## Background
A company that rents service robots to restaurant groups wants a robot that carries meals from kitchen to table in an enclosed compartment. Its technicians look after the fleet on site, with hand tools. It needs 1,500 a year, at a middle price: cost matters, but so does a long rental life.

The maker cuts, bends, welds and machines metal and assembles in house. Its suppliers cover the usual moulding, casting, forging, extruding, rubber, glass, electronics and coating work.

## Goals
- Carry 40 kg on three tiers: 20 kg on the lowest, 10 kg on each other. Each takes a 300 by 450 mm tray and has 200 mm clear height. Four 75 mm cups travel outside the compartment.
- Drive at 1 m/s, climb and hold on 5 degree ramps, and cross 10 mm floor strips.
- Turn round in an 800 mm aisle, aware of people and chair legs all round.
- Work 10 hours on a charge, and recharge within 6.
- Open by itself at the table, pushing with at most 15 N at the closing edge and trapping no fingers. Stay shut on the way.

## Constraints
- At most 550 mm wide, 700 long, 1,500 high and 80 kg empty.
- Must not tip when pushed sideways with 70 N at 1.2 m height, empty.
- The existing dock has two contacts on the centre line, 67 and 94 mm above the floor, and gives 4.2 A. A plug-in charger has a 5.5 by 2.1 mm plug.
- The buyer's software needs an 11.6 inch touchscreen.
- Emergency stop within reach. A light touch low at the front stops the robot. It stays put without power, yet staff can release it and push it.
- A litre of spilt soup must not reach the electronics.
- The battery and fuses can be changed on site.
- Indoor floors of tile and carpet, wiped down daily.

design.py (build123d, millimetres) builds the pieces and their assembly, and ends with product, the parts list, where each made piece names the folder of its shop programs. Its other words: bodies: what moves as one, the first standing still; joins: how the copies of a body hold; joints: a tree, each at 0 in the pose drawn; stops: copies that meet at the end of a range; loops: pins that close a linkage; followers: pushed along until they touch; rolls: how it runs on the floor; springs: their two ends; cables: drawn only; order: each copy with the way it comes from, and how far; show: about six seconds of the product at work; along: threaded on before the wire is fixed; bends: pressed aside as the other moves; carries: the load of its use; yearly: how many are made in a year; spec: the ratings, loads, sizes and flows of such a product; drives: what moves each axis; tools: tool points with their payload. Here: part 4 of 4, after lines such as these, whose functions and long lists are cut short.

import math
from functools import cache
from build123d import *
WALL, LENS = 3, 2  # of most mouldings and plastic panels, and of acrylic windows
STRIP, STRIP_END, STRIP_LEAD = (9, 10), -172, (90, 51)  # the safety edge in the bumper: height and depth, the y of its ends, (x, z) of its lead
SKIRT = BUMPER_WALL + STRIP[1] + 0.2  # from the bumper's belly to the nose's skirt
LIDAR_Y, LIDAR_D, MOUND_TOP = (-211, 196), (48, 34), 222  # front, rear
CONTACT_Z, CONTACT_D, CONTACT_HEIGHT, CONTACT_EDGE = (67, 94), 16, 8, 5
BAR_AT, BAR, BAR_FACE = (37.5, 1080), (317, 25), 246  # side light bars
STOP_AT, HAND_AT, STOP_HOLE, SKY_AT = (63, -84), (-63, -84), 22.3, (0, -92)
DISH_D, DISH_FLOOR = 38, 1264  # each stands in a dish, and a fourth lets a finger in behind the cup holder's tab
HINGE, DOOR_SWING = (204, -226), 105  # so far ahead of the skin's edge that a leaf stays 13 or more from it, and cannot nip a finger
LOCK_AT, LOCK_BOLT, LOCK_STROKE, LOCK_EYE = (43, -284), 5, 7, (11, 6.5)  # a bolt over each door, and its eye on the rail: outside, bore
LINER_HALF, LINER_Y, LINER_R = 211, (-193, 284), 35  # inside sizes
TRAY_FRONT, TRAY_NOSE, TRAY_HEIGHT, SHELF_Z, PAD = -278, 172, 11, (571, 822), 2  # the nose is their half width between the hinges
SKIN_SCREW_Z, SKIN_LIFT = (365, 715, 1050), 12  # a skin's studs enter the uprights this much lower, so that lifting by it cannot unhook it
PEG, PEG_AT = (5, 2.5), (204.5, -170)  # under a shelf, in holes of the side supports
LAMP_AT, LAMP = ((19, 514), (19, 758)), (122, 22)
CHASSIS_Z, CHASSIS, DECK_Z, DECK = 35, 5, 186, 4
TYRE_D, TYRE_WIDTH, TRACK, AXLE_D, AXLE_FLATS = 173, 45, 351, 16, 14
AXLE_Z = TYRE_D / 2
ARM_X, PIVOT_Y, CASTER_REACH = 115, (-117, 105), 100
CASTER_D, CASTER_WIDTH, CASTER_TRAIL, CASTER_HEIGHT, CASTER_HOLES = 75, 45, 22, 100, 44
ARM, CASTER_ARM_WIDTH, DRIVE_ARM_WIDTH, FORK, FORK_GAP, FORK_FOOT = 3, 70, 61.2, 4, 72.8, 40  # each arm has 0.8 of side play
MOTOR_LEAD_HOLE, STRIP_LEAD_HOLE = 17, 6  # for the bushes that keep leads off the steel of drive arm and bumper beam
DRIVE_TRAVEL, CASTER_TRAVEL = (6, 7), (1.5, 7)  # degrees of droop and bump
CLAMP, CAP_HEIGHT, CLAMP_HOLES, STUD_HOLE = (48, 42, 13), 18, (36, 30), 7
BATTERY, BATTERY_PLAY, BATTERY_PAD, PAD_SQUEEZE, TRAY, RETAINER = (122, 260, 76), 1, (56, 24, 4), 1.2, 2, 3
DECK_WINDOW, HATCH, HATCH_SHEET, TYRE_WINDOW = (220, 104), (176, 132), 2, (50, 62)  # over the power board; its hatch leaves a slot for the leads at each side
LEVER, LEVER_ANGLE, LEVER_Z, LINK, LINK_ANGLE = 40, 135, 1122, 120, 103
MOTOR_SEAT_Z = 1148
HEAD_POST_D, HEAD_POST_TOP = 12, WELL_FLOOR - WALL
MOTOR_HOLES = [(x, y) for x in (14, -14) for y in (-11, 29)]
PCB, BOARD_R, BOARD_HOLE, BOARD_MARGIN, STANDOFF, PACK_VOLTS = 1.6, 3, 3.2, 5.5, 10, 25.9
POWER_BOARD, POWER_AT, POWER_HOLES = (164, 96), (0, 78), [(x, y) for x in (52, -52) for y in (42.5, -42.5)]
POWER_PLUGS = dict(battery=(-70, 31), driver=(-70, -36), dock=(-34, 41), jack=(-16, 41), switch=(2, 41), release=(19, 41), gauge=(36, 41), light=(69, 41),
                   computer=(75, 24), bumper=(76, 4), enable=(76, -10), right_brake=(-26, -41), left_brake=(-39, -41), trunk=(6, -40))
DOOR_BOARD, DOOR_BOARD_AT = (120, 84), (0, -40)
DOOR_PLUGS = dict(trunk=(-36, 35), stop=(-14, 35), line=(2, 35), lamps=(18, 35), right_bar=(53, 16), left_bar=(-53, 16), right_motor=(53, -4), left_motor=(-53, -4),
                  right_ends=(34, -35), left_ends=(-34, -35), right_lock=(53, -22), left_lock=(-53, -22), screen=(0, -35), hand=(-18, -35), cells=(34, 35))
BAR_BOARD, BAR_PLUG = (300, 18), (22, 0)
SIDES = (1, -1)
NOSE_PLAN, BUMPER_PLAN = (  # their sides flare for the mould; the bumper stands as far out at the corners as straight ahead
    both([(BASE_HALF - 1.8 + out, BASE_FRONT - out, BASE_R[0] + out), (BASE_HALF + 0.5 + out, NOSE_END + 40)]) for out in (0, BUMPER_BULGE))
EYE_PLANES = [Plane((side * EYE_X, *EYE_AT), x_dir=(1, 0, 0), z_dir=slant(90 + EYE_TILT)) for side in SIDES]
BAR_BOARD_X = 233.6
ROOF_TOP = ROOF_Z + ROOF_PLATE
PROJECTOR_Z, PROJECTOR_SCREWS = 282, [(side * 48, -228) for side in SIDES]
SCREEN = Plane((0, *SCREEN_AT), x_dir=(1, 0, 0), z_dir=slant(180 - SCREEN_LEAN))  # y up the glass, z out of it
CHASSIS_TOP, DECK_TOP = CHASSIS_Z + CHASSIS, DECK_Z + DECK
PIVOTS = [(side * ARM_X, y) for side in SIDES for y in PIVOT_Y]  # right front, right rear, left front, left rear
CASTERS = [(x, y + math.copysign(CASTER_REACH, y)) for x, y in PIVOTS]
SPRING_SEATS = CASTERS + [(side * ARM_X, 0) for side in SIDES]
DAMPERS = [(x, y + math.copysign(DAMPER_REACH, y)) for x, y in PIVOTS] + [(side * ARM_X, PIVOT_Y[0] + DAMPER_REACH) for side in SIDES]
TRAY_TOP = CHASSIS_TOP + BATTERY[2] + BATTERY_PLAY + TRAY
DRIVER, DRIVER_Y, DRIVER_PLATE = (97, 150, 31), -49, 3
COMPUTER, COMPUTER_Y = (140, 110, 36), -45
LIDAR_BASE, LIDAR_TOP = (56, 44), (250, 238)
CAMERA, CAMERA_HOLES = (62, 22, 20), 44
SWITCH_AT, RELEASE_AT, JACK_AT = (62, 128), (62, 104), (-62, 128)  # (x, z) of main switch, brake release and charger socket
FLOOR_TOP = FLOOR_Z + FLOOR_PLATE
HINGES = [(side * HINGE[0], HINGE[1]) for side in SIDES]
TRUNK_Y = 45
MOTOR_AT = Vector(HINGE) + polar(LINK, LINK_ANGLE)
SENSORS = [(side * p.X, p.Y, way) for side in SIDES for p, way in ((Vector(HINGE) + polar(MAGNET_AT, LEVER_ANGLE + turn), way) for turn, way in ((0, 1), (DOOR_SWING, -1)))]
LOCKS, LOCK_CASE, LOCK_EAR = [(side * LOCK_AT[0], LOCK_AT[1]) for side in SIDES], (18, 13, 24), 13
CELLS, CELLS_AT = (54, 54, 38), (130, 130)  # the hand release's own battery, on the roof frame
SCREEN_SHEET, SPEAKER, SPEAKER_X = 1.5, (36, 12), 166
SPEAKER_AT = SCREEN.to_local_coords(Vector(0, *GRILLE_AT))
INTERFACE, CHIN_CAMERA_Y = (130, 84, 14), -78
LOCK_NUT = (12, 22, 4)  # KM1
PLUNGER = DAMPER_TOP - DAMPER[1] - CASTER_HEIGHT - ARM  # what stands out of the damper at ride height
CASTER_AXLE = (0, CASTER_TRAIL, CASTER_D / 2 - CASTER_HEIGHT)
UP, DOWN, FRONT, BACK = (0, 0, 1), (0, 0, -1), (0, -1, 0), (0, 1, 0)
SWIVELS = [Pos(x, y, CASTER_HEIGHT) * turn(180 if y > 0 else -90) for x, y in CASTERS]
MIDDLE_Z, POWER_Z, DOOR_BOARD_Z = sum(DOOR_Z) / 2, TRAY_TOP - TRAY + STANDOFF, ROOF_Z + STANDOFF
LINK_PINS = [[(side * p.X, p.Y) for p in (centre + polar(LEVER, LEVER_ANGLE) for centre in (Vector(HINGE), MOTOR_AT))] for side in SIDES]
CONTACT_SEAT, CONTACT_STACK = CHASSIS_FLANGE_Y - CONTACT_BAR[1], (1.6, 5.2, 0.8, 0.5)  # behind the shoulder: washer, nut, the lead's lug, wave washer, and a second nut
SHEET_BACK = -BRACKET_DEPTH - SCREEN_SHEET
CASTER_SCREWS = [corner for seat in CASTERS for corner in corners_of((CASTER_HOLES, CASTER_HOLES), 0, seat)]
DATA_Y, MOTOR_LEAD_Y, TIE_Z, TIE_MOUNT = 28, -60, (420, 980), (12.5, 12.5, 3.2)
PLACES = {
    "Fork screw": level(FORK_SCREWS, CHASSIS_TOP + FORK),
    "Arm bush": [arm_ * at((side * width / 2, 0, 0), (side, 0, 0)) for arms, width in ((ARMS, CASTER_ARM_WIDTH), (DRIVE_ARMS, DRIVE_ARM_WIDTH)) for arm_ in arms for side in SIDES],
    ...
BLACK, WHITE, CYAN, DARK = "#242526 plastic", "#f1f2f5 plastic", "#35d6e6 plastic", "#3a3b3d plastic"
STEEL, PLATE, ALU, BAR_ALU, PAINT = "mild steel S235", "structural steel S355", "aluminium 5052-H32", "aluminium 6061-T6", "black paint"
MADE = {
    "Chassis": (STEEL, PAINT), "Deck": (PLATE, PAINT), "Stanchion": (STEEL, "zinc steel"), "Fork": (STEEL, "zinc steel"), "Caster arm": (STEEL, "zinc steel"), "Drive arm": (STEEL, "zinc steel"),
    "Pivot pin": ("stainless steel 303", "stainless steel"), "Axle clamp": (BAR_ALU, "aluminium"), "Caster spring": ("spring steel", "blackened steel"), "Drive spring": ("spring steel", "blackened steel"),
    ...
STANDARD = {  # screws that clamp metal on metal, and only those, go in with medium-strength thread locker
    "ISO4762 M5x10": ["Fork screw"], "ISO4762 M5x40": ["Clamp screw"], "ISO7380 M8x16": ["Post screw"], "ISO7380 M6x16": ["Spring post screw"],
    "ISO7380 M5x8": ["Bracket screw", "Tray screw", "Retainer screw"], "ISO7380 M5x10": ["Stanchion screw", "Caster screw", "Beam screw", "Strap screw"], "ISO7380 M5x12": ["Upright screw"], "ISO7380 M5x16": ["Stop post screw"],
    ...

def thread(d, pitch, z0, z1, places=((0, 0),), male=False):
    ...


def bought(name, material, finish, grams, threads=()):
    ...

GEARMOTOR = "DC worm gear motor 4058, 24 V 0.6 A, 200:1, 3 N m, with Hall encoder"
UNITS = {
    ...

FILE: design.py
    "Contact lug": bought("crimp ring lug M6, 1.5 mm2", "copper", "nickel", 1.5),
    "Disc spring": bought("disc spring DIN 2093 C 25 (25 x 12.2 x 0.7)", "spring steel", "blackened steel", 2),
    "Battery": bought("lithium-ion battery pack 7S8P 25.9 V 20.8 Ah with protection board, SMBus gauge and thermistor", "ABS", "blue plastic", 4000),
    "Motor driver": bought("two-channel servo driver 24 V, 2 x 15 A, 30 A peak, CAN, with enable and quick-stop inputs", "aluminium", PAINT, 430),
    "Navigation computer": bought("fanless navigation computer 12 V 15 W with inertial unit", "aluminium", "aluminium", 650),
    "Interface computer": bought("Android interface computer 12 V 5 W, 2 GB, 16 GB, Wi-Fi, amplifier", "aluminium", "aluminium", 160),
    "Front lidar": bought("360 degree lidar 20 m, 5 V 2 W", "PC", "#173945 plastic", 170), "Rear lidar": bought("compact lidar 12 m, 5 V 1 W", "PC", "#10242b plastic", 70),
    "Stereo camera": bought("stereo depth camera 0.2 to 1.5 m, USB 5 V 1.5 W", "aluminium", "#08090a plastic", 45, thread(3, 0.5, 0, 6, [(side * CAMERA_HOLES / 2, 0) for side in SIDES])),
    "Projector": bought("LED floor pattern projector with step sensor, USB 5 V 3 W", "aluminium", PAINT, 160),
    "Touchscreen": bought("11.6 inch 1920 x 1080 touch display with cover glass, 4 W", "glass", "#050506 plastic", 720),
    "Switch strip": bought("safety edge, D-section 9 x 10, 620 mm, normally closed, trips after 1 mm", "TPE", "yellow plastic", 45),
    "Main switch": bought("snap-in rocker switch 19 x 13, 30 V 6 A", "PA6", BLACK, 6), "Brake release": bought("snap-in changeover rocker switch 19 x 13, 30 V 6 A", "PA6", "red plastic", 7),
    "Stop button": bought("latching emergency stop button 22 mm, two normally closed contacts, 24 V 3 A", "PA6", "red plastic", 35, thread(22, 1, 0, -16, male=True)),
    "Stop button nut": bought("panel nut M22 x 1", "PA6", BLACK, 2, thread(22, 1, 0, 5)),
    "Hand release": bought("flush push button 22 mm, spring return, one normally open and one normally closed contact, 24 V 3 A", "PA6", "blue plastic", 25, thread(22, 1, 0, -16, male=True)),
    "Release battery": bought("lithium battery 27 V 1.5 Ah of nine CR123A cells, not rechargeable, with fuse", "ABS", "blue plastic", 180),
    "Ceiling camera": bought("120 degree marker camera, panel mount M30, USB 5 V 1 W", "aluminium", "#050506 plastic", 45, thread(30, 1.5, 0, -12, male=True)),
    "Ceiling camera nut": bought("panel nut M30 x 1.5", "PA6", BLACK, 3, thread(30, 1.5, 0, 5)),
    "Speaker": bought("loudspeaker 36 mm 4 ohm 3 W, self-adhesive", "steel", "blackened steel", 25), "Antenna": bought("self-adhesive Wi-Fi antenna 2.4 GHz", "PET", BLACK, 2),
    **{f"{place} LED strip": bought("side-emitting LED neon 4 x 4 in a TPU jacket, bends both ways, 12 V 3 W, cyan", "TPE", "white plastic", 36) for place in ("Base", "Head")},
    "Cabin lamp": bought("self-adhesive LED cabin lamp 12 V 1 W", "PC", "grey plastic", 14),
    "Gearmotor": bought(GEARMOTOR, "zinc", "zinc steel", 370, thread(4, 0.7, 0, 8, MOTOR_HOLES)), "Gearmotor shaft": bought(GEARMOTOR, "steel", "steel", 18),
    "End sensor": bought("flange-mount Hall switch 5 V", "PA6", BLACK, 3), "Friction washer": bought("friction washer 12.2 x 26 x 1.5", "phenolic laminate", "brown plastic", 1),
    "Cross pin": bought("spring pin ISO 8752 3 x 14", "spring steel", "blackened steel", 0.7),
    "Link screw": bought("shoulder screw 6 x 4, M5", "steel", "blackened steel", 4, thread(5, 0.8, 0, -6, male=True)),
    "Clutch nut": bought("slotted lock nut KM1, M12 x 1", "steel", "steel", 7, thread(12, 1, 0, LOCK_NUT[2])),
    **{name: bought(f"push-in nylon cable bush for a {d} mm hole", "PA6", BLACK, 0.2) for name, d in (("Motor lead bush", MOTOR_LEAD_HOLE), ("Strip lead bush", STRIP_LEAD_HOLE))},
    "Tie mount": bought("self-adhesive cable tie mount 12.5 x 12.5, with its tie", "PA6", "white plastic", 0.4),
    "Ceiling spacer": bought("nylon spacer 4.3 x 10 x 5", "PA6", "white plastic", 0.4),
}


def one(name, *numbers):
    return [f"{name}-{n}" for n in numbers or (1,)]


def run_of(name, k, size):
    """The k-th run of that many copies, counted from 0."""
    return one(name, *range(k * size + 1, (k + 1) * size + 1))


def every(name):
    return run_of(name, 0, len(PLACES[name]))


def put(copies, way=None, travel=30):
    return {"put": copies, **({"from": list(way), "travel": travel} if way else {})}


def built(name, steps, way, travel):
    """A group is built aside, then put in."""
    return [{"group": name, "steps": steps}, put([f"@{name}"], way, travel)]


def across(side):
    return side, 0, 0


def off_screen(x, y, z):
    """A direction given in the screen's coordinates."""
    return tuple(SCREEN.from_local_coords((x, y, z)) - SCREEN.origin)


HANDS, CORNERS = ("right", "left"), ("right front", "right rear", "left front", "left rear")
BODIES, JOINTS, STOPS, SPRINGS, FOLLOWERS = {"base": []}, [], [], [], []
BUFFERS = run_of("Buffer", 0, 4) + run_of("Drive buffer", 0, 2)


def hinge(name, on, point, axis, copies, **more):
    BODIES[name] = copies
    JOINTS.append({"name": name, "type": "hinge", "on": on, "moves": name, "at": list(point), "axis": list(axis), **more})


def slide(name, point, axis, copies, travel):
    BODIES[name] = copies
    JOINTS.append({"name": name, "type": "slide", "on": "base", "moves": name, "at": list(point), "axis": list(axis), "range": list(travel)})

def sprung(name, seat, pivot, k, travel, arm_, spring):
    """One of the six arms, as part of a body: turning that the positive way lifts its wheel against the spring, the damper and the buffer."""
    BODIES[name] += [arm_, *run_of("Arm bush", k, 2), *run_of("Arm nut", k, 4), BUFFERS[k]]
    STOPS.extend({"joint": name, "at": end, "between": [arm_, f"Pivot pin-{2 * pivot + 2}"]} for end in (-travel[0], travel[1]))
    SPRINGS.append({"copy": spring, "from": [name, [*SPRING_SEATS[k], CASTER_HEIGHT + ARM]], "to": ["base", [*SPRING_SEATS[k], DECK_Z]]})
    slide(f"{seat} damper", (*DAMPERS[k], CASTER_HEIGHT + ARM + PLUNGER), UP, one("Damper plunger", k + 1), (-5.5, 6.5))
    FOLLOWERS.append({"joint": f"{seat} damper", "between": [f"Damper plunger-{k + 1}", arm_], "toward": -1})


for k, corner in enumerate(CORNERS):
    hinge(f"{corner} arm", "base", (*PIVOTS[k], AXLE_Z), across(math.copysign(1, PIVOTS[k][1])), one("Caster plate", k + 1) + run_of("Caster screw", k, 4), range=[-CASTER_TRAVEL[0], CASTER_TRAVEL[1]])
    sprung(f"{corner} arm", corner, k, k, CASTER_TRAVEL, f"Caster arm-{k + 1}", f"Caster spring-{k + 1}")
    hinge(f"{corner} swivel", f"{corner} arm", (*CASTERS[k], CASTER_HEIGHT - 9), UP, one("Caster fork", k + 1))
    axle = Plane(SWIVELS[k] * Pos(CASTER_AXLE))
    hinge(f"{corner} caster", f"{corner} swivel", axle.origin, axle.x_dir, one("Caster wheel", k + 1))
hinge("drive arms", "base", (*PIVOTS[0], AXLE_Z), across(1), one("Stabiliser strap") + every("Strap nut") + every("Strap screw") + one("Axle clamp", 1, 2) + one("Axle cap", 1, 2) + every("Clamp screw")
      + one("Hub motor stator", 1, 2) + every("Motor lead bush"), range=[-DRIVE_TRAVEL[0], DRIVE_TRAVEL[1]])
for k, (hand, side) in enumerate(zip(HANDS, SIDES)):
    n = k + 1
    sprung("drive arms", f"{hand} drive", 2 * k, 4 + k, DRIVE_TRAVEL, f"Drive arm-{n}", f"Drive spring-{n}")
    hinge(f"{hand} wheel", "drive arms", (side * TRACK / 2, 0, AXLE_Z), (1, 0, 0), one("Hub motor wheel", n))
    hinge(f"{hand} door", "base", (*HINGES[k], MIDDLE_Z), (0, 0, side), [f"{name}-{n}" for name in ("Door shaft", "Door leaf", "Door rail A", "Door rail B", "Door lip", "Door lever", "Magnet", "Bearing inner ring")]
          + run_of("Cross pin", k, 3) + one("Link screw", 2 * k + 1), range=[0, DOOR_SWING])
    STOPS.append({"joint": f"{hand} door", "at": DOOR_SWING, "between": [f"Door rail {'AB'[k]}-{n}", f"Stop sleeve-{n}"]})
    slide(f"{hand} lock", (*LOCKS[k], ROOF_TOP), DOWN, one("Lock bolt", n), (0, LOCK_STROKE))
    hinge(f"{hand} link", f"{hand} door", (*LINK_PINS[k][0], LEVER_Z + 2), (0, 0, side), one("Link", n))
    # The crank moves as one with its hub; above 2 N m it slips between the friction washers
    hinge(f"{hand} crank", "base", (side * MOTOR_AT.X, MOTOR_AT.Y, MOTOR_SEAT_Z), (0, 0, side), [f"{name}-{n}" for name in ("Gearmotor shaft", "Clutch hub", "Set screw", "Crank", "Crank nut", "Clutch washer", "Disc spring")]
          + run_of("Friction washer", k, 2) + run_of("Clutch nut", k, 2) + one("Link screw", 2 * k + 2))


def joined(how, first, *others):
    return [[first, other, how] for other in others]


JOINS = [
    *(join for k, arm_ in enumerate(run_of("Caster arm", 0, 4) + run_of("Drive arm", 0, 2)) for join in joined("press", arm_, *run_of("Arm bush", k, 2), *run_of("Arm nut", k, 4))),
    *joined("weld", "Deck-1", *one("Frame rib", 1, 2), "Cross rib-1"), *joined("weld", "Cross rib-1", *one("Frame rib", 1, 2)),  # MIG stitches
    *joined("weld", "Floor frame-1", *one("Frame rib", 3, 4), *one("Floor rib", 1, 2)), *(join for rib_ in one("Floor rib", 1, 2) for join in joined("weld", rib_, *one("Frame rib", 3, 4))),
    *([post, sleeve, "press"] for post, sleeve in zip(every("Stop post"), run_of("Stop sleeve", 0, 4))),
    *joined("press", "Electronics tray-1", *every("Tray nut"), *every("Driver stud"), *run_of("Board standoff", 0, 4)), *joined("press", "Screen bracket-1", *every("Interface nut")),
    *joined("press", "Roof frame-1", *one("Door bush", 1, 2), *every("Bracket nut"), *every("Ceiling nut"), *every("Band nut"), *run_of("Board standoff", 1, 4)),
    *joined("glue", "Battery retainer-1", "Battery pad-2"), *joined("glue", "Electronics tray-1", "Battery pad-1", *one("Tie mount", 1, 2)), *joined("glue", "Liner-1", *every("Tie mount")[2:]),  # self-adhesive
    *joined("press", "Bumper beam-1", "Strip lead bush-1"), *joined("glue", "Nose-1", "Bumper-1", "Switch strip-1"), *joined("glue", "Rear cover-1", "Switch plate-1"), *joined("snap", "Switch plate-1", "Main switch-1", "Brake release-1"),
    *joined("glue", "Base light line-1", "Base lid-1", "Base LED strip-1"), *joined("glue", "Head light line-1", "Collar-1", "Head LED strip-1"),
    *joined("glue", "Base lid-1", *one("Camera pane", 1, 2)), *joined("glue", "Sill-1", "Projector window-1"), *joined("rests", "Cabin floor-1", "Floor frame-1"), *joined("glue", "Cabin floor-1", "Door stop-1", "Tub seal-1"), *joined("glue", "Ceiling-1", "Door stop-2"),
    *joined("glue", "Liner-1", *one("Cabin lamp", 1, 2), *one("Hinge lip", 1, 2)), *joined("rests", "Shelf pad-3", "Cabin floor-1"), *joined("rests", "Cup holder-1", "Roof shell-1"),
    *joined("glue", "Screen housing-1", "Touchscreen-1"),  # stretch-release foam tape, so that a cracked screen comes out
    *joined("glue", "Screen bracket-1", "Speaker-1", "Speaker-2"), *joined("glue", "Roof shell-1", "Antenna-1", "Antenna-2"),
    *joined("glue", "Right skin-1", "Light bar lens-1"), *joined("glue", "Left skin-1", "Light bar lens-2"),
]
for k, n in enumerate((1, 2)):
    JOINS += [
        *joined("glue", f"Shelf-{n}", *run_of("Shelf stiffener", k, 2)), *joined("rests", f"Shelf pad-{n}", f"Shelf-{n}"), *joined("rests", f"Shelf-{n}", *one("Side support", n, n + 2), f"Rear support-{n}"),
        *joined("glue", f"Door leaf-{n}", f"Door rail A-{n}", f"Door rail B-{n}", f"Door lip-{n}"), *joined("glue", f"Door lever-{n}", f"Magnet-{n}"),
        *joined("press", f"Door shaft-{n}", *run_of("Cross pin", k, 3)), *joined("press", f"Hinge block-{n}", f"Bearing outer ring-{n}"), *joined("press", f"Drive arm-{n}", f"Motor lead bush-{n}", *run_of("Strap nut", k, 2)),
        *joined("press", f"Door shaft-{n}", f"Bearing inner ring-{n}"),  # a push fit on h6 bar; the door's weight, through the rail's boss, turns the ring
    ]


def arm_steps(name, n, k):
    """An arm with its nuts, bushes and buffer; k counts all six arms."""
    inward = 1 if name == "Drive arm" else -math.copysign(1, PIVOTS[k][1])
    return [put(one(name, n)), put(run_of("Arm nut", k, 4), UP), *(put([copy], across(side * inward), 10) for copy, side in zip(run_of("Arm bush", k, 2), SIDES)), put([BUFFERS[k]], UP)]


def caster_screw_steps(k):
    """Each pair slips in over the wheels, along the arm; the fork is swivelled aside to let the key reach it."""
    screws = list(zip(run_of("Caster screw", k, 4), CASTER_SCREWS[4 * k:]))
    return [{"put": [copy for copy, (x, y) in screws if (y - CASTERS[k][1]) * way > 0], "path": [[0, 0, -11], [0, way * 45, 0], [0, 0, -90]]} for way in SIDES]


def suspension_steps():
    steps = [put(one("Chassis")), put(run_of("Fork", 0, 4), UP), put(every("Fork screw"), UP, 70)]
    for k, side in enumerate(SIDES):
        steps += built(f"{HANDS[k]} drive unit", [
            *arm_steps("Drive arm", k + 1, 4 + k), put(run_of("Strap nut", k, 2), DOWN), put(one("Motor lead bush", k + 1), across(-side), 10), put(one("Axle clamp", k + 1), DOWN, 60), put(one("Hub motor stator", k + 1) + one("Hub motor wheel", k + 1), across(side), 70),
            put(one("Axle cap", k + 1), DOWN), put(run_of("Clamp screw", k, 4), DOWN, 50)], UP, 120)
    for k in range(4):
        steps += built(f"{CORNERS[k]} caster unit", [
            *arm_steps("Caster arm", k + 1, k), put([f"Caster {part}-{k + 1}" for part in ("plate", "fork", "wheel")], DOWN, 50), *caster_screw_steps(k)], UP, 120)
    steps += [put(run_of("Pivot pin", k, 4), across(side), 100) for k, side in enumerate(SIDES)]
    return steps + [put(run_of("Pin clip", k, 4) + run_of("Pin clip", k + 2, 4), way, 25) for k, way in enumerate((FRONT, BACK))]


def base_steps():
    eye = tuple(EYE_PLANES[0].z_dir)
    cameras = [put(one("Camera bracket")), put(one("Stereo camera", 1, 2), eye), put(run_of("Camera screw", 0, 4), [-v for v in eye])]
    deck = [
        {"group": "deck weldment", "steps": [put(one("Deck")), put(one("Frame rib", 1, 2), DOWN), put(one("Cross rib"), DOWN, 40)]}, put(["@deck weldment"]),
        put(every("Spring post"), DOWN), put(every("Spring post screw"), UP), put(run_of("Neck post", 0, 4), UP), put(run_of("Post screw", 0, 4), DOWN),
        *(step for k in range(6) for step in built(f"damper {k + 1}", [put(one("Damper", k + 1) + one("Damper plunger", k + 1)), put(one("Damper nut", k + 1), UP)], DOWN, 30)), put(run_of("Damper nut", 1, 6), UP),
        put(one("Front lidar") + one("Rear lidar") + one("Navigation computer"), UP), put(run_of("Sensor screw", 0, 4) + run_of("Module screw", 0, 4), UP, 70),
        *built("lower cameras", cameras, UP, 80), put(run_of("Module screw", 1, 4), UP)]
    rear = [
        put(one("Rear cover")), put(one("Switch plate") + one("Contact bar"), FRONT), put(one("Charging contact", 1, 2) + one("Charger socket") + one("Main switch") + one("Brake release"), BACK, 45),
        *(put(copies, FRONT) for copies in (one("Contact washer", 1, 2), one("Contact nut", 1, 2) + one("Socket nut"), one("Contact lug", 1, 2), one("Wave washer", 1, 2), one("Contact nut", 3, 4)))]
    lid = [put(one("Base light line")), put(one("Base LED strip"), DOWN), put(one("Base lid"), UP), put(one("Camera pane", 1, 2), [-v for v in eye])]
    tunnel = [
        put(one("Electronics tray")), put(every("Tray nut"), FRONT, 10), put(every("Driver stud") + run_of("Board standoff", 0, 4), DOWN), put(one("Battery pad"), BACK),
        *(put(one("Tie mount", k + 1), across(side)) for k, side in enumerate(SIDES))]
    return [  # the chassis lies on a stand with its wheels hanging; the driver is wired before the deck closes over it, the board through the deck's window
        put(run_of("Stanchion", 0, 4), UP), put(run_of("Stanchion screw", 0, 8), DOWN),
        *built("battery tunnel", tunnel, UP, 120), put(every("Tray screw"), UP, 110), put(one("Motor driver") + one("Power board"), UP), put(every("Driver nut") + run_of("Board screw", 0, 4), UP, 50),
        put(one("Stabiliser strap"), UP, 100), put(every("Strap screw"), UP, 80),
        put(run_of("Caster spring", 0, 4) + run_of("Drive spring", 0, 2), UP, 100), *built("deck", deck, UP, 100), put(run_of("Stanchion screw", 1, 8), UP),
        put(one("Battery"), BACK, 450), *built("retainer", [put(one("Battery retainer")), put(one("Battery pad", 2), FRONT)], BACK, 180), put(every("Retainer screw"), BACK, 180),
        *built("bumper beam", [put(one("Bumper beam")), put(one("Strip lead bush"), BACK, 10)], FRONT, 160), *(put(run_of("Beam screw", k, 2), across(side)) for k, side in enumerate(SIDES)),
        put(one("Nose"), FRONT, 160), put(every("Nose screw"), FRONT), put(one("Switch strip"), FRONT, 160), put(one("Bumper"), FRONT, 160),
        *built("rear cover", rear, BACK, 40), put(every("Rear screw"), BACK), *built("lid", lid, UP, 180), put(one("Neck shroud"), UP, 120), put(every("Lid screw"), UP, 80),
        *(step for k, side in enumerate(SIDES) for step in (put(one(f"{HANDS[k].title()} side cover"), across(side), 100), put(run_of("Cover screw", k, 4), across(side))))]


def cabin_steps():
    sill = [put(one("Sill")), put(one("Projector window"), UP, 80), put(one("Projector"), UP, 80), put(every("Projector screw"), UP, 60)]
    frame_ = [
        {"group": "floor weldment", "steps": [put(one("Floor frame")), put(one("Frame rib", 3, 4), DOWN), put(one("Floor rib", 1, 2), DOWN, 40)]}, put(["@floor weldment"]),
        put(run_of("Upright", 0, 4) + one("Hinge block", 1, 2), UP), put(run_of("Upright screw", 0, 8) + every("Block screw"), DOWN),
        put(one("Stop post", 1, 2), UP), put(one("Stop post screw", 1, 2), DOWN), put(one("Stop sleeve", 1, 2), UP),
        *(put(one("Bearing outer ring", n) + one("Bearing inner ring", n), UP) for n in (1, 2)), *built("sill", sill, DOWN, 90), put(every("Sill screw"), DOWN, 90)]
    ties = one("Tie mount", 3), every("Tie mount")[3:]
    steps = [  # the trunk is plugged into the power board before the hatch goes on
        *built("cabin frame", frame_, UP, 100), put(run_of("Post screw", 1, 4), UP), put(one("Deck hatch"), UP, 160), put(every("Hatch screw"), UP, 160),
        put(one("Liner"), UP, 800), *built("tub", [put(one("Cabin floor")), put(one("Tub seal"), UP)], UP, 800)]
    for k, side in enumerate(SIDES):
        steps += [put(run_of("Side support", k, 2), across(-side)), put(run_of("Support screw", k, 4), across(-side)), put(run_of("Support nut", k, 4) + ties[k], across(side))]
    steps += [put(one("Rear support", 1, 2), FRONT), put(every("Ledge screw"), FRONT), put(run_of("Support nut", 2, 4), BACK), put(one("Cabin lamp", 1, 2), across(-1)), put(one("Shelf pad", 3) + one("Door stop"), UP)]
    for k, n in enumerate((1, 2)):
        shelf = [put(one("Shelf", n)), put(run_of("Shelf stiffener", k, 2), DOWN), put(one("Shelf pad", n), UP)]
        steps += [{"group": f"shelf {n}", "steps": shelf}, {"put": [f"@shelf {n}"], "path": [[0, 0, PEG[1] + 0.5], [0, -600, 0]]}]
    steps += [put(one("Hinge lip", 1, 2), FRONT)]
    for k, (lower, upper) in enumerate(("AB", "BA")):
        n = k + 1
        steps += built(f"{HANDS[k]} door", [
            put(one("Door leaf", n)), put(one("Door lip", n), across(-SIDES[k])), put(one(f"Door rail {lower}", n), DOWN), put(one(f"Door rail {upper}", n), UP),
            put(one("Door shaft", n), UP, 800), put(one("Cross pin", 3 * k + 1, 3 * k + 2), BACK)], UP, 800)  # pinned while the adhesive is wet
    roof = [
        put(one("Roof frame")), put(every("Bracket nut") + run_of("Board standoff", 1, 4), DOWN), put(every("Ceiling nut"), UP), put(every("Band nut"), FRONT),
        put(one("Door bush", 1, 2) + run_of("End sensor", 0, 4) + every("Head post"), UP), put(run_of("Head screw", 1, 8), DOWN), put(one("Door board"), UP),
        *(put(one("Door lock", n) + one("Lock bolt", n), UP) for n in (1, 2)), put(one("Release battery"), UP), put(every("Sensor screw")[4:] + run_of("Board screw", 1, 4), UP),
        put(every("Ceiling spacer") + one("Stop post", 3, 4), DOWN), put(one("Stop post screw", 3, 4), UP), put(one("Ceiling"), DOWN), put(every("Ceiling screw") + one("Door stop", 2) + one("Stop sleeve", 3, 4), DOWN)]
    steps += [*built("roof frame", roof, UP, 60), put(run_of("Upright screw", 1, 8), UP)]
    for k, n in enumerate((1, 2)):
        clutch = [put(one("Clutch hub", n)), *(put([copy], DOWN) for copy in (f"Friction washer-{2 * k + 1}", f"Crank-{n}", f"Friction washer-{2 * k + 2}", f"Clutch washer-{n}", f"Disc spring-{n}", *run_of("Clutch nut", k, 2))),
                  put(one("Link", n), UP), put(one("Link screw", 2 * n), UP), put(one("Crank nut", n), DOWN)]
        drive = [put(one("Motor bracket", n)), put(one("Gearmotor", n) + one("Gearmotor shaft", n), UP), put(run_of("Gearmotor screw", k, 4), DOWN), *built(f"{HANDS[k]} clutch", clutch, DOWN, 30), put(one("Set screw", n), FRONT)]
        steps += [
            *built(f"{HANDS[k]} lever", [put(one("Door lever", n)), put(one("Magnet", n), DOWN)], UP, 30), put(one("Cross pin", 3 * n), BACK, 25),
            *built(f"{HANDS[k]} door drive", drive, UP, 60), put(run_of("Bracket screw", k, 2), UP, 100), put(one("Link screw", 2 * k + 1), UP)]
    return steps


def head_steps():
    out, back = off_screen(0, 0, 1), off_screen(0, 0, -1)
    bracket = [
        put(one("Screen bracket")), put(every("Interface nut"), out), put(one("Stereo camera", 3), off_screen(0, -1, 0)), put(run_of("Camera screw", 2, 2), off_screen(0, 1, 0)), put(one("Interface computer"), back), put(every("Interface screw"), back)]
    screen = [put(one("Screen housing")), put(one("Touchscreen"), out), *built("screen bracket", bracket, back, 80), put(every("Screen screw"), back)]
    head = [
        put(one("Roof shell")), put(one("Stop button") + one("Hand release") + one("Ceiling camera"), UP, 50), put(one("Stop button nut", 1, 2) + one("Ceiling camera nut") + one("Antenna", 1, 2), DOWN, 40), *built("screen", screen, out, 90),
        put(every("Seam screw"), back), *({"put": one("Speaker", k + 1), "path": [[side, 0, 0], [40 * v for v in back], [0, 0, -120]]} for k, side in enumerate(SIDES))]
    steps = [put(one("Rear panel"), BACK, 80), put(one("Upper rear band") + one("Lower rear band"), BACK), put(every("Band screw"), BACK)]
    for k, side in enumerate(SIDES):
        skin = [put(one(f"{HANDS[k].title()} skin")), put(one("Light bar lens", k + 1), across(side)), put(one("Light bar board", k + 1), across(-side)), put(run_of("Bar screw", k, 3) + run_of("Skin screw", k, 6), across(-side))]
        steps += [{"group": f"{HANDS[k]} skin", "steps": skin}, {"put": [f"@{HANDS[k]} skin"], "path": [[0, 0, -SKIN_LIFT], [side * 110, 0, 0]]}, {"put": run_of("Lug screw", k, 2), "path": [[-side * 20, 0, 0], [0, 0, 140]]}]
    return steps + [  # the light bars are plugged in while the door board still lies open
        put(one("Collar"), UP, 160), put(run_of("Head screw", 0, 4), UP), *built("head light", [put(one("Head light line")), put(one("Head LED strip"), DOWN)], UP, 30),
        *built("head", head, UP, 120), put(run_of("Head screw", 1, 4), UP, 70), put(one("Cup holder"), UP, 60)]


def cable(d, *corners, finish="black rubber", starts_on="base"):
    """A lead along straight runs between the corners, with bends of 3.2 diameters' radius."""
    points = [Vector(c) for c in corners]
    ways = [(b - a).normalized() for a, b in zip(points, points[1:])]
    through = [[starts_on, list(points[0]), list(ways[0])]]
    for point, a, b in zip(points[1:], ways, ways[1:]):
        reach = 3.2 * d * math.tan(math.radians(a.get_angle(b)) / 2)
        through += [[starts_on if len(through) == 1 else "base", list(point - a * reach), list(a)], ["base", list(point + b * reach), list(b)]]
    return {"d": d, "finish": finish, "through": [*through, ["base", list(points[-1]), list(ways[-1])]]}


def plug(plugs, middle, z):
    """The first two corners of a lead that rises from a board's plug to a height."""
    return lambda name, height: [(middle[0] + plugs[name][0], middle[1] + plugs[name][1], level_) for level_ in (z + PCB, height)]


power, doors = plug(POWER_PLUGS, POWER_AT, POWER_Z), plug(DOOR_PLUGS, DOOR_BOARD_AT, DOOR_BOARD_Z)


def behind_screen(*corners):
    return [SCREEN.from_local_coords(c) for c in corners]


def to_interface(x, y):
    return behind_screen((x, y, -75), (x, y, SHEET_BACK - INTERFACE[2]))


RISER_X, DRIVER_TOP, COMPUTER_TOP = 222, TRAY_TOP + DRIVER[2], DECK_TOP + COMPUTER[2]  # risers run between liner and skin
COMPUTER_FRONT, COMPUTER_BACK = COMPUTER_Y - COMPUTER[1] / 2, COMPUTER_Y + COMPUTER[1] / 2
SLOT_X, SLOT_Y, RING_Y = (DECK_WINDOW[0] + HATCH[0]) / 4, 55, CONTACT_SEAT - sum(CONTACT_STACK[:2]) - 2  # the slots beside the hatch; the ring lugs on the charging studs
# Supply rails
#   pack, 25.9 V (29.4 V full), 25 A fuse: battery > power board. The dock's contacts and the socket charge it at 4.2 A, each through diodes of its own.
#   switched pack, 5 A fuse: main switch > both 12 V converters, and through the trunk > the stop button's two contacts.
#   stop line, 25.9 V, 0.7 A: the button's first contact > the coils of both relays and both brakes, each switched on its low side by the power board's controller.
#   motor rail, 25.9 V, 15 A (25 A peak): the main relay > motor driver, and through a 3 A fuse and the trunk > the door board's bridges. A second relay charges it through 22 ohms before the main one closes.
#   12 V, 2 x 3 A: the power board's converter > navigation computer and base light line; the door board's > cabin lights, locks and interface computer.
#   5 V: on each board for its controller and sensors; from the computers' USB ports for lidars, cameras and projector.
# Drives and inputs
#   hub motors with their encoders: one 6 mm lead each, through the shaft to the motor driver, which the navigation computer commands over CAN, at 1 m/s at most.
#     The driver holds the speed to 0.15 m/s unless the computer reports a clear way.
#   brake release: the changeover rocker at the rear takes the enable from the driver and gives it to an input of the controller, so the robot cannot drive while it is on.
#     The controller then lifts the brakes for pushing by hand, and drops them above 0.5 m/s or after a minute; it reads their return for a shorted switch.
#   hand release: while held down, the button in the roof takes the enable from the driver and puts its own battery on both brakes, through the trunk.
#     Diodes in both its poles and in the brakes' feed keep it off the relays, and let it work past controller and stop button.
#   door gearmotors with their encoders: a 4 mm lead each to the door board's two DRV8871 bridges; the four end sensors go to its inputs.
#   door locks: a 2 mm lead each to the door board. The bolts hold the doors while it drives; without power they spring back, and a pull of 10 N slips the clutch.
#   stop button: its first contact drops relays and brakes, its second takes the enable from the driver. The controller reads the motor rail for a welded contact, and starts again only when told from the screen.
#   switch strip: normally closed, to the controller, which pulls the driver's quick stop and tells the navigation computer; the robot may then only back away.
#     It has 3.7 mm left when it trips, at best enough at 0.15 m/s, which is to be tested: lidars and cameras slow the robot to that near anything.
#   charge: the controller reads dock, socket and pack, and the pack's gauge and thermistor by a 2.5 mm lead, and reports over the serial cores of the computer's lead. Meanwhile computers, screen and lidars sleep.
#   lidars, lower cameras, projector: navigation computer. Screen, upper cameras, speakers, antennas: interface computer. The data trunk joins the two. There is no fan.
# Power over a shift, of which it drives half
#   always: computers 15 (of 20 at full load), lidars 3, dimmed screen 2.5 and light lines 2, boards 1 = 23.5 W
#   while it drives: cameras 5.5, locks held at 1.5, light bars and projector by turns 3 = 10 W; lamps only with the doors open
#   from the pack: (23.5 + 10 / 2) / 0.88 + (motors and driver 24, brakes and relay held at half voltage 5) / 2 + idle driver 2 = 49 W, so 90 % of 539 Wh lasts 10 hours
# On each board a plug fits only its own socket, or one that gives it the same voltages on the same pins. All three fuses on the power board are blades; the release battery's own is changed with it.
CABLES = [
    cable(6, *power("battery", 172), (-50, 156, 172), (-50, 156, 90), (-50, BATTERY[1] / 2, 90), finish="red rubber"),
    cable(2.5, *power("gauge", 150), (45, 150, 150), (45, 150, 90), (45, BATTERY[1] / 2, 90)),
    cable(4, *power("switch", 168), (10, 190, 168), (SWITCH_AT[0], 235, SWITCH_AT[1]), (SWITCH_AT[0], 279, SWITCH_AT[1]), finish="red rubber"),
    cable(3, *power("release", 158), (25, 190, 158), (RELEASE_AT[0], 240, RELEASE_AT[1]), (RELEASE_AT[0], 279, RELEASE_AT[1])),
    cable(6, *power("driver", 174), (-40, 0, 174), (-40, 0, DRIVER_TOP), finish="red rubber"),
    cable(2.5, *power("enable", 164), (38, 10, 164), (38, 10, DRIVER_TOP), finish="yellow rubber"),
    *(cable(3, *power("dock", 158), (-24, 190, 158), (35, 245, z), (35, RING_Y, z), (16, RING_Y, z), finish=finish) for z, finish in zip(CONTACT_Z, ("black rubber", "red rubber"))),
    cable(3, *power("jack", 150), (-16, 170, 150), (JACK_AT[0], 235, JACK_AT[1]), (JACK_AT[0], 286, JACK_AT[1])),
    cable(4, *power("computer", 165), (SLOT_X + 2, SLOT_Y + 7, 165), (SLOT_X + 2, SLOT_Y + 7, 205), (SLOT_X + 2, COMPUTER_BACK - 15, 205), (COMPUTER[0] / 2, COMPUTER_BACK - 15, 205)),
    cable(4, (COMPUTER[0] / 2, COMPUTER_BACK - 32, 216), (SLOT_X - 4, COMPUTER_BACK - 32, 216), (SLOT_X - 4, SLOT_Y - 13, 216), (SLOT_X - 4, SLOT_Y - 13, 170), (20, -4, 170), (20, -4, DRIVER_TOP)),
    cable(2.5, *power("bumper", 182), (30, -130, 182), (30, -165, 140), (30, -250, 140), (STRIP_LEAD[0], -288, 120), (STRIP_LEAD[0], -288, STRIP_LEAD[1]), (STRIP_LEAD[0], BUMPER_PLAN[0][1] + SKIRT, STRIP_LEAD[1])),
    cable(2.5, *power("light", 158), (SLOT_X + 4, SLOT_Y + 17, 158), (SLOT_X + 4, SLOT_Y + 17, 200), (60, 255, 200), (60, 272, 207), (60, 285.7, 207)),
    cable(4, (0, COMPUTER_FRONT, 198), (0, LIDAR_Y[0] + LIDAR_BASE[0] / 2, 198)),
    cable(4, (-COMPUTER[0] / 2, COMPUTER_BACK - 25, 201), (-125, COMPUTER_BACK - 25, 201), (-125, LIDAR_Y[1], 201), (-LIDAR_BASE[1] / 2, LIDAR_Y[1], 201)),
    cable(3, (-20, COMPUTER_Y - 25, COMPUTER_TOP), (-20, COMPUTER_Y - 25, PROJECTOR_Z + 4), (-20, PROJECTOR_SCREWS[0][1] + 30, PROJECTOR_Z + 4)),
    cable(9, *power("trunk", 168), (-SLOT_X, SLOT_Y + 10, 168), (-SLOT_X, SLOT_Y + 10, 281), (-RISER_X, TRUNK_Y, 281), (-RISER_X, TRUNK_Y, 1150), *doors("trunk", 1150)[::-1]),
    cable(5, (-40, COMPUTER_BACK - 20, COMPUTER_TOP), (-40, COMPUTER_BACK - 20, 284), (-RISER_X, DATA_Y, 284), (-RISER_X, DATA_Y, 1190), (-60, -130, 1195), *to_interface(-20, -10), finish="blue rubber"),
    cable(3, *doors("stop", 1160), (*STOP_AT, 1160), (*STOP_AT, DISH_FLOOR - 26), finish="yellow rubber"),
    cable(3, *doors("hand", 1160), (*HAND_AT, 1160), (*HAND_AT, DISH_FLOOR - 26), finish="yellow rubber"),
    cable(2.5, *doors("cells", 1158), (*CELLS_AT, 1158), (*CELLS_AT, ROOF_TOP + CELLS[2])),
    cable(2.5, *doors("line", 1140), (2, 255, 1140), (2, 255, 1233.4), (2, 279.7, 1233.4)),
    cable(4, *doors("screen", 1185), *to_interface(20, -10)),
    cable(3, (*SKY_AT, DISH_FLOOR - 30), (*SKY_AT, 1215), *to_interface(0, 20)),
    cable(2.5, *behind_screen((CAMERA[0] / 2, -88, -22), (48, -88, -22), (48, -60, -25), (48, -37, -25))),
    cable(2, *behind_screen((108, 5, -8), (108, 5, -25), (INTERFACE[0] / 2, 5, -25))),
    *(cable(2.5, *doors("lamps", 1130), (60, 25, 1130), (RISER_X + shift, y, 1130), (RISER_X + shift, y, z), (LINER_HALF, y, z)) for (y, z), shift in zip(LAMP_AT, (3, -1))),
]
for k, (hand, side) in enumerate(zip(HANDS, SIDES)):
    eye, bar_y = EYE_PLANES[k], BAR_AT[0] + side * BAR_PLUG[0]
    CABLES += [
        cable(6, (side * (ARM_X - CLAMP[0] / 2), 0, AXLE_Z), (side * 71, 0, AXLE_Z), (side * 71, MOTOR_LEAD_Y, AXLE_Z), (side * 71, MOTOR_LEAD_Y, 138), (side * DRIVER[0] / 2, MOTOR_LEAD_Y, 138), starts_on="drive arms"),
        cable(3, (side * (ARM_X - CLAMP[0] / 2), 5, AXLE_Z), (side * 74, 5, AXLE_Z), (side * 74, 5, 156), *power(f"{hand}_brake", 156)[::-1], starts_on="drive arms"),
        cable(2, *doors(f"{hand}_lock", 1128), (LOCKS[k][0], -235, 1128), (LOCKS[k][0], -255, 1115), (LOCKS[k][0], LOCK_AT[1] + LOCK_CASE[1] / 2, 1115)),
        cable(3, (side * 40, COMPUTER_FRONT, 197), (side * 40, -145, 197), (side * 77, -185, 197), *(eye.from_local_coords((-side * 15, y, -16)) for y in (34.5, CAMERA[1] / 2))),
        cable(4, *doors(f"{hand}_motor", 1166), (side * 66, 22, 1166), (side * MOTOR_AT.X, 22, 1166), (side * MOTOR_AT.X, MOTOR_AT.Y + 108, 1166)),
        *(cable(2, *doors(f"{hand}_ends", 1135), (side * 34, -120, 1135), (side * 120, y, ROOF_TOP + 3), (x - side * 8, y, ROOF_TOP + 3)) for x, y, _ in SENSORS[2 * k:2 * k + 2]),
        cable(3, *doors(f"{hand}_bar", 1140), (side * 60, 32, 1140), (side * 221, bar_y, 1125), (side * 221, bar_y, BAR_AT[1]), (side * (BAR_BOARD_X - PCB), bar_y, BAR_AT[1])),
        cable(2, *behind_screen((side * 175, SPEAKER_AT.Y + SPEAKER[0] / 2, SPEAKER_AT.Z), (side * 175, 42, SPEAKER_AT.Z), (side * 100, 20, -25), (side * INTERFACE[0] / 2, 20, -25))),
        cable(1.2, (side * 40, 70, HEAD_POST_TOP - 0.8), (side * 40, 55, HEAD_POST_TOP - 0.8), (side * 40, -60, 1205), *to_interface(side * 45, 30)),
    ]

LOADS = [("Shelf-2", SHELF_Z[1], 10), ("Shelf-1", SHELF_Z[0], 10), ("Cabin floor-1", FLOOR_TOP + WALL, 20)]  # copy, height, kg
OPEN, SHUT = ({f"{hand} door": angle for hand in HANDS} for angle in (DOOR_SWING, 0))
LOCKED, UNLOCKED = ({f"{hand} lock": stroke for hand in HANDS} for stroke in (LOCK_STROKE, 0))

product = {
    "name": "Enclosed restaurant delivery robot",
    "yearly": 1500,
    "pieces": {
        **{name: {"folder": name.lower().replace(" ", "_"), "material": material, "finish": finish} for name, (material, finish) in MADE.items()},
        **{name: {"bought": size} for size, names in STANDARD.items() for name in names},
        **UNITS,
    },
    "bodies": BODIES,
    "joins": JOINS,
    "joints": JOINTS,
    "stops": STOPS,
    "springs": SPRINGS,
    "followers": FOLLOWERS,
    "bends": [[buffer_, post] for buffer_, post in zip(BUFFERS, every("Spring post"))],
    "loops": [{"between": [f"{hand} link", f"{hand} crank"], "at": [*pins[1], LEVER_Z + 2], "axis": list(UP)} for hand, pins in zip(HANDS, LINK_PINS)],
    "drives": [
        *({"joint": f"{hand} wheel", "by": [f"Hub motor stator-{n}", f"Hub motor wheel-{n}"], "rated": 6, "peak": 18, "speed": 960, "brake": True} for n, hand in enumerate(HANDS, 1)),
        *({"joint": f"{hand} door", "by": [f"Gearmotor-{n}", f"Gearmotor shaft-{n}"], "rated": 1.5, "peak": 2, "speed": 60} for n, hand in enumerate(HANDS, 1)),  # the clutch slips at 2 N m
        *({"joint": f"{hand} lock", "by": [f"Door lock-{n}", f"Lock bolt-{n}"], "rated": 1, "peak": 3, "speed": 100} for n, hand in enumerate(HANDS, 1)),
    ],
    "rolls": {"along": list(FRONT), "wheels": [[f"{hand} wheel", f"Hub motor wheel-{n}"] for n, hand in enumerate(HANDS, 1)] + [[f"{corner} caster", f"Caster wheel-{n}"] for n, corner in enumerate(CORNERS, 1)]},
    "tools": [{"on": copy, "at": [0, 0, z + TRAY_HEIGHT + PAD], "payload_kg": kg} for copy, z, kg in LOADS],
    "carries": [{"on": [copy], "newtons": round(9.81 * kg)} for copy, z, kg in LOADS],
    "cables": CABLES,
    "order": suspension_steps() + base_steps() + cabin_steps() + head_steps(),
    "show": [
        {"move": {"right front swivel": 90, "left front swivel": 90, "right rear swivel": 180, "left rear swivel": 180, **LOCKED}, "seconds": 0.6},
        {"move": {"roll": 600}, "seconds": 1.7},
        {"light": True, "seconds": 0.2},
        {"move": UNLOCKED, "seconds": 0.2},
        {"move": OPEN, "seconds": 1.8},
        {"move": SHUT, "seconds": 1.8},
        {"move": LOCKED, "seconds": 0.2},
    ],
    "spec": {"size": [492, 623, 1346], "grams": 71000, "volts": PACK_VOLTS, "watts": 50, "run_hours": 10},
}
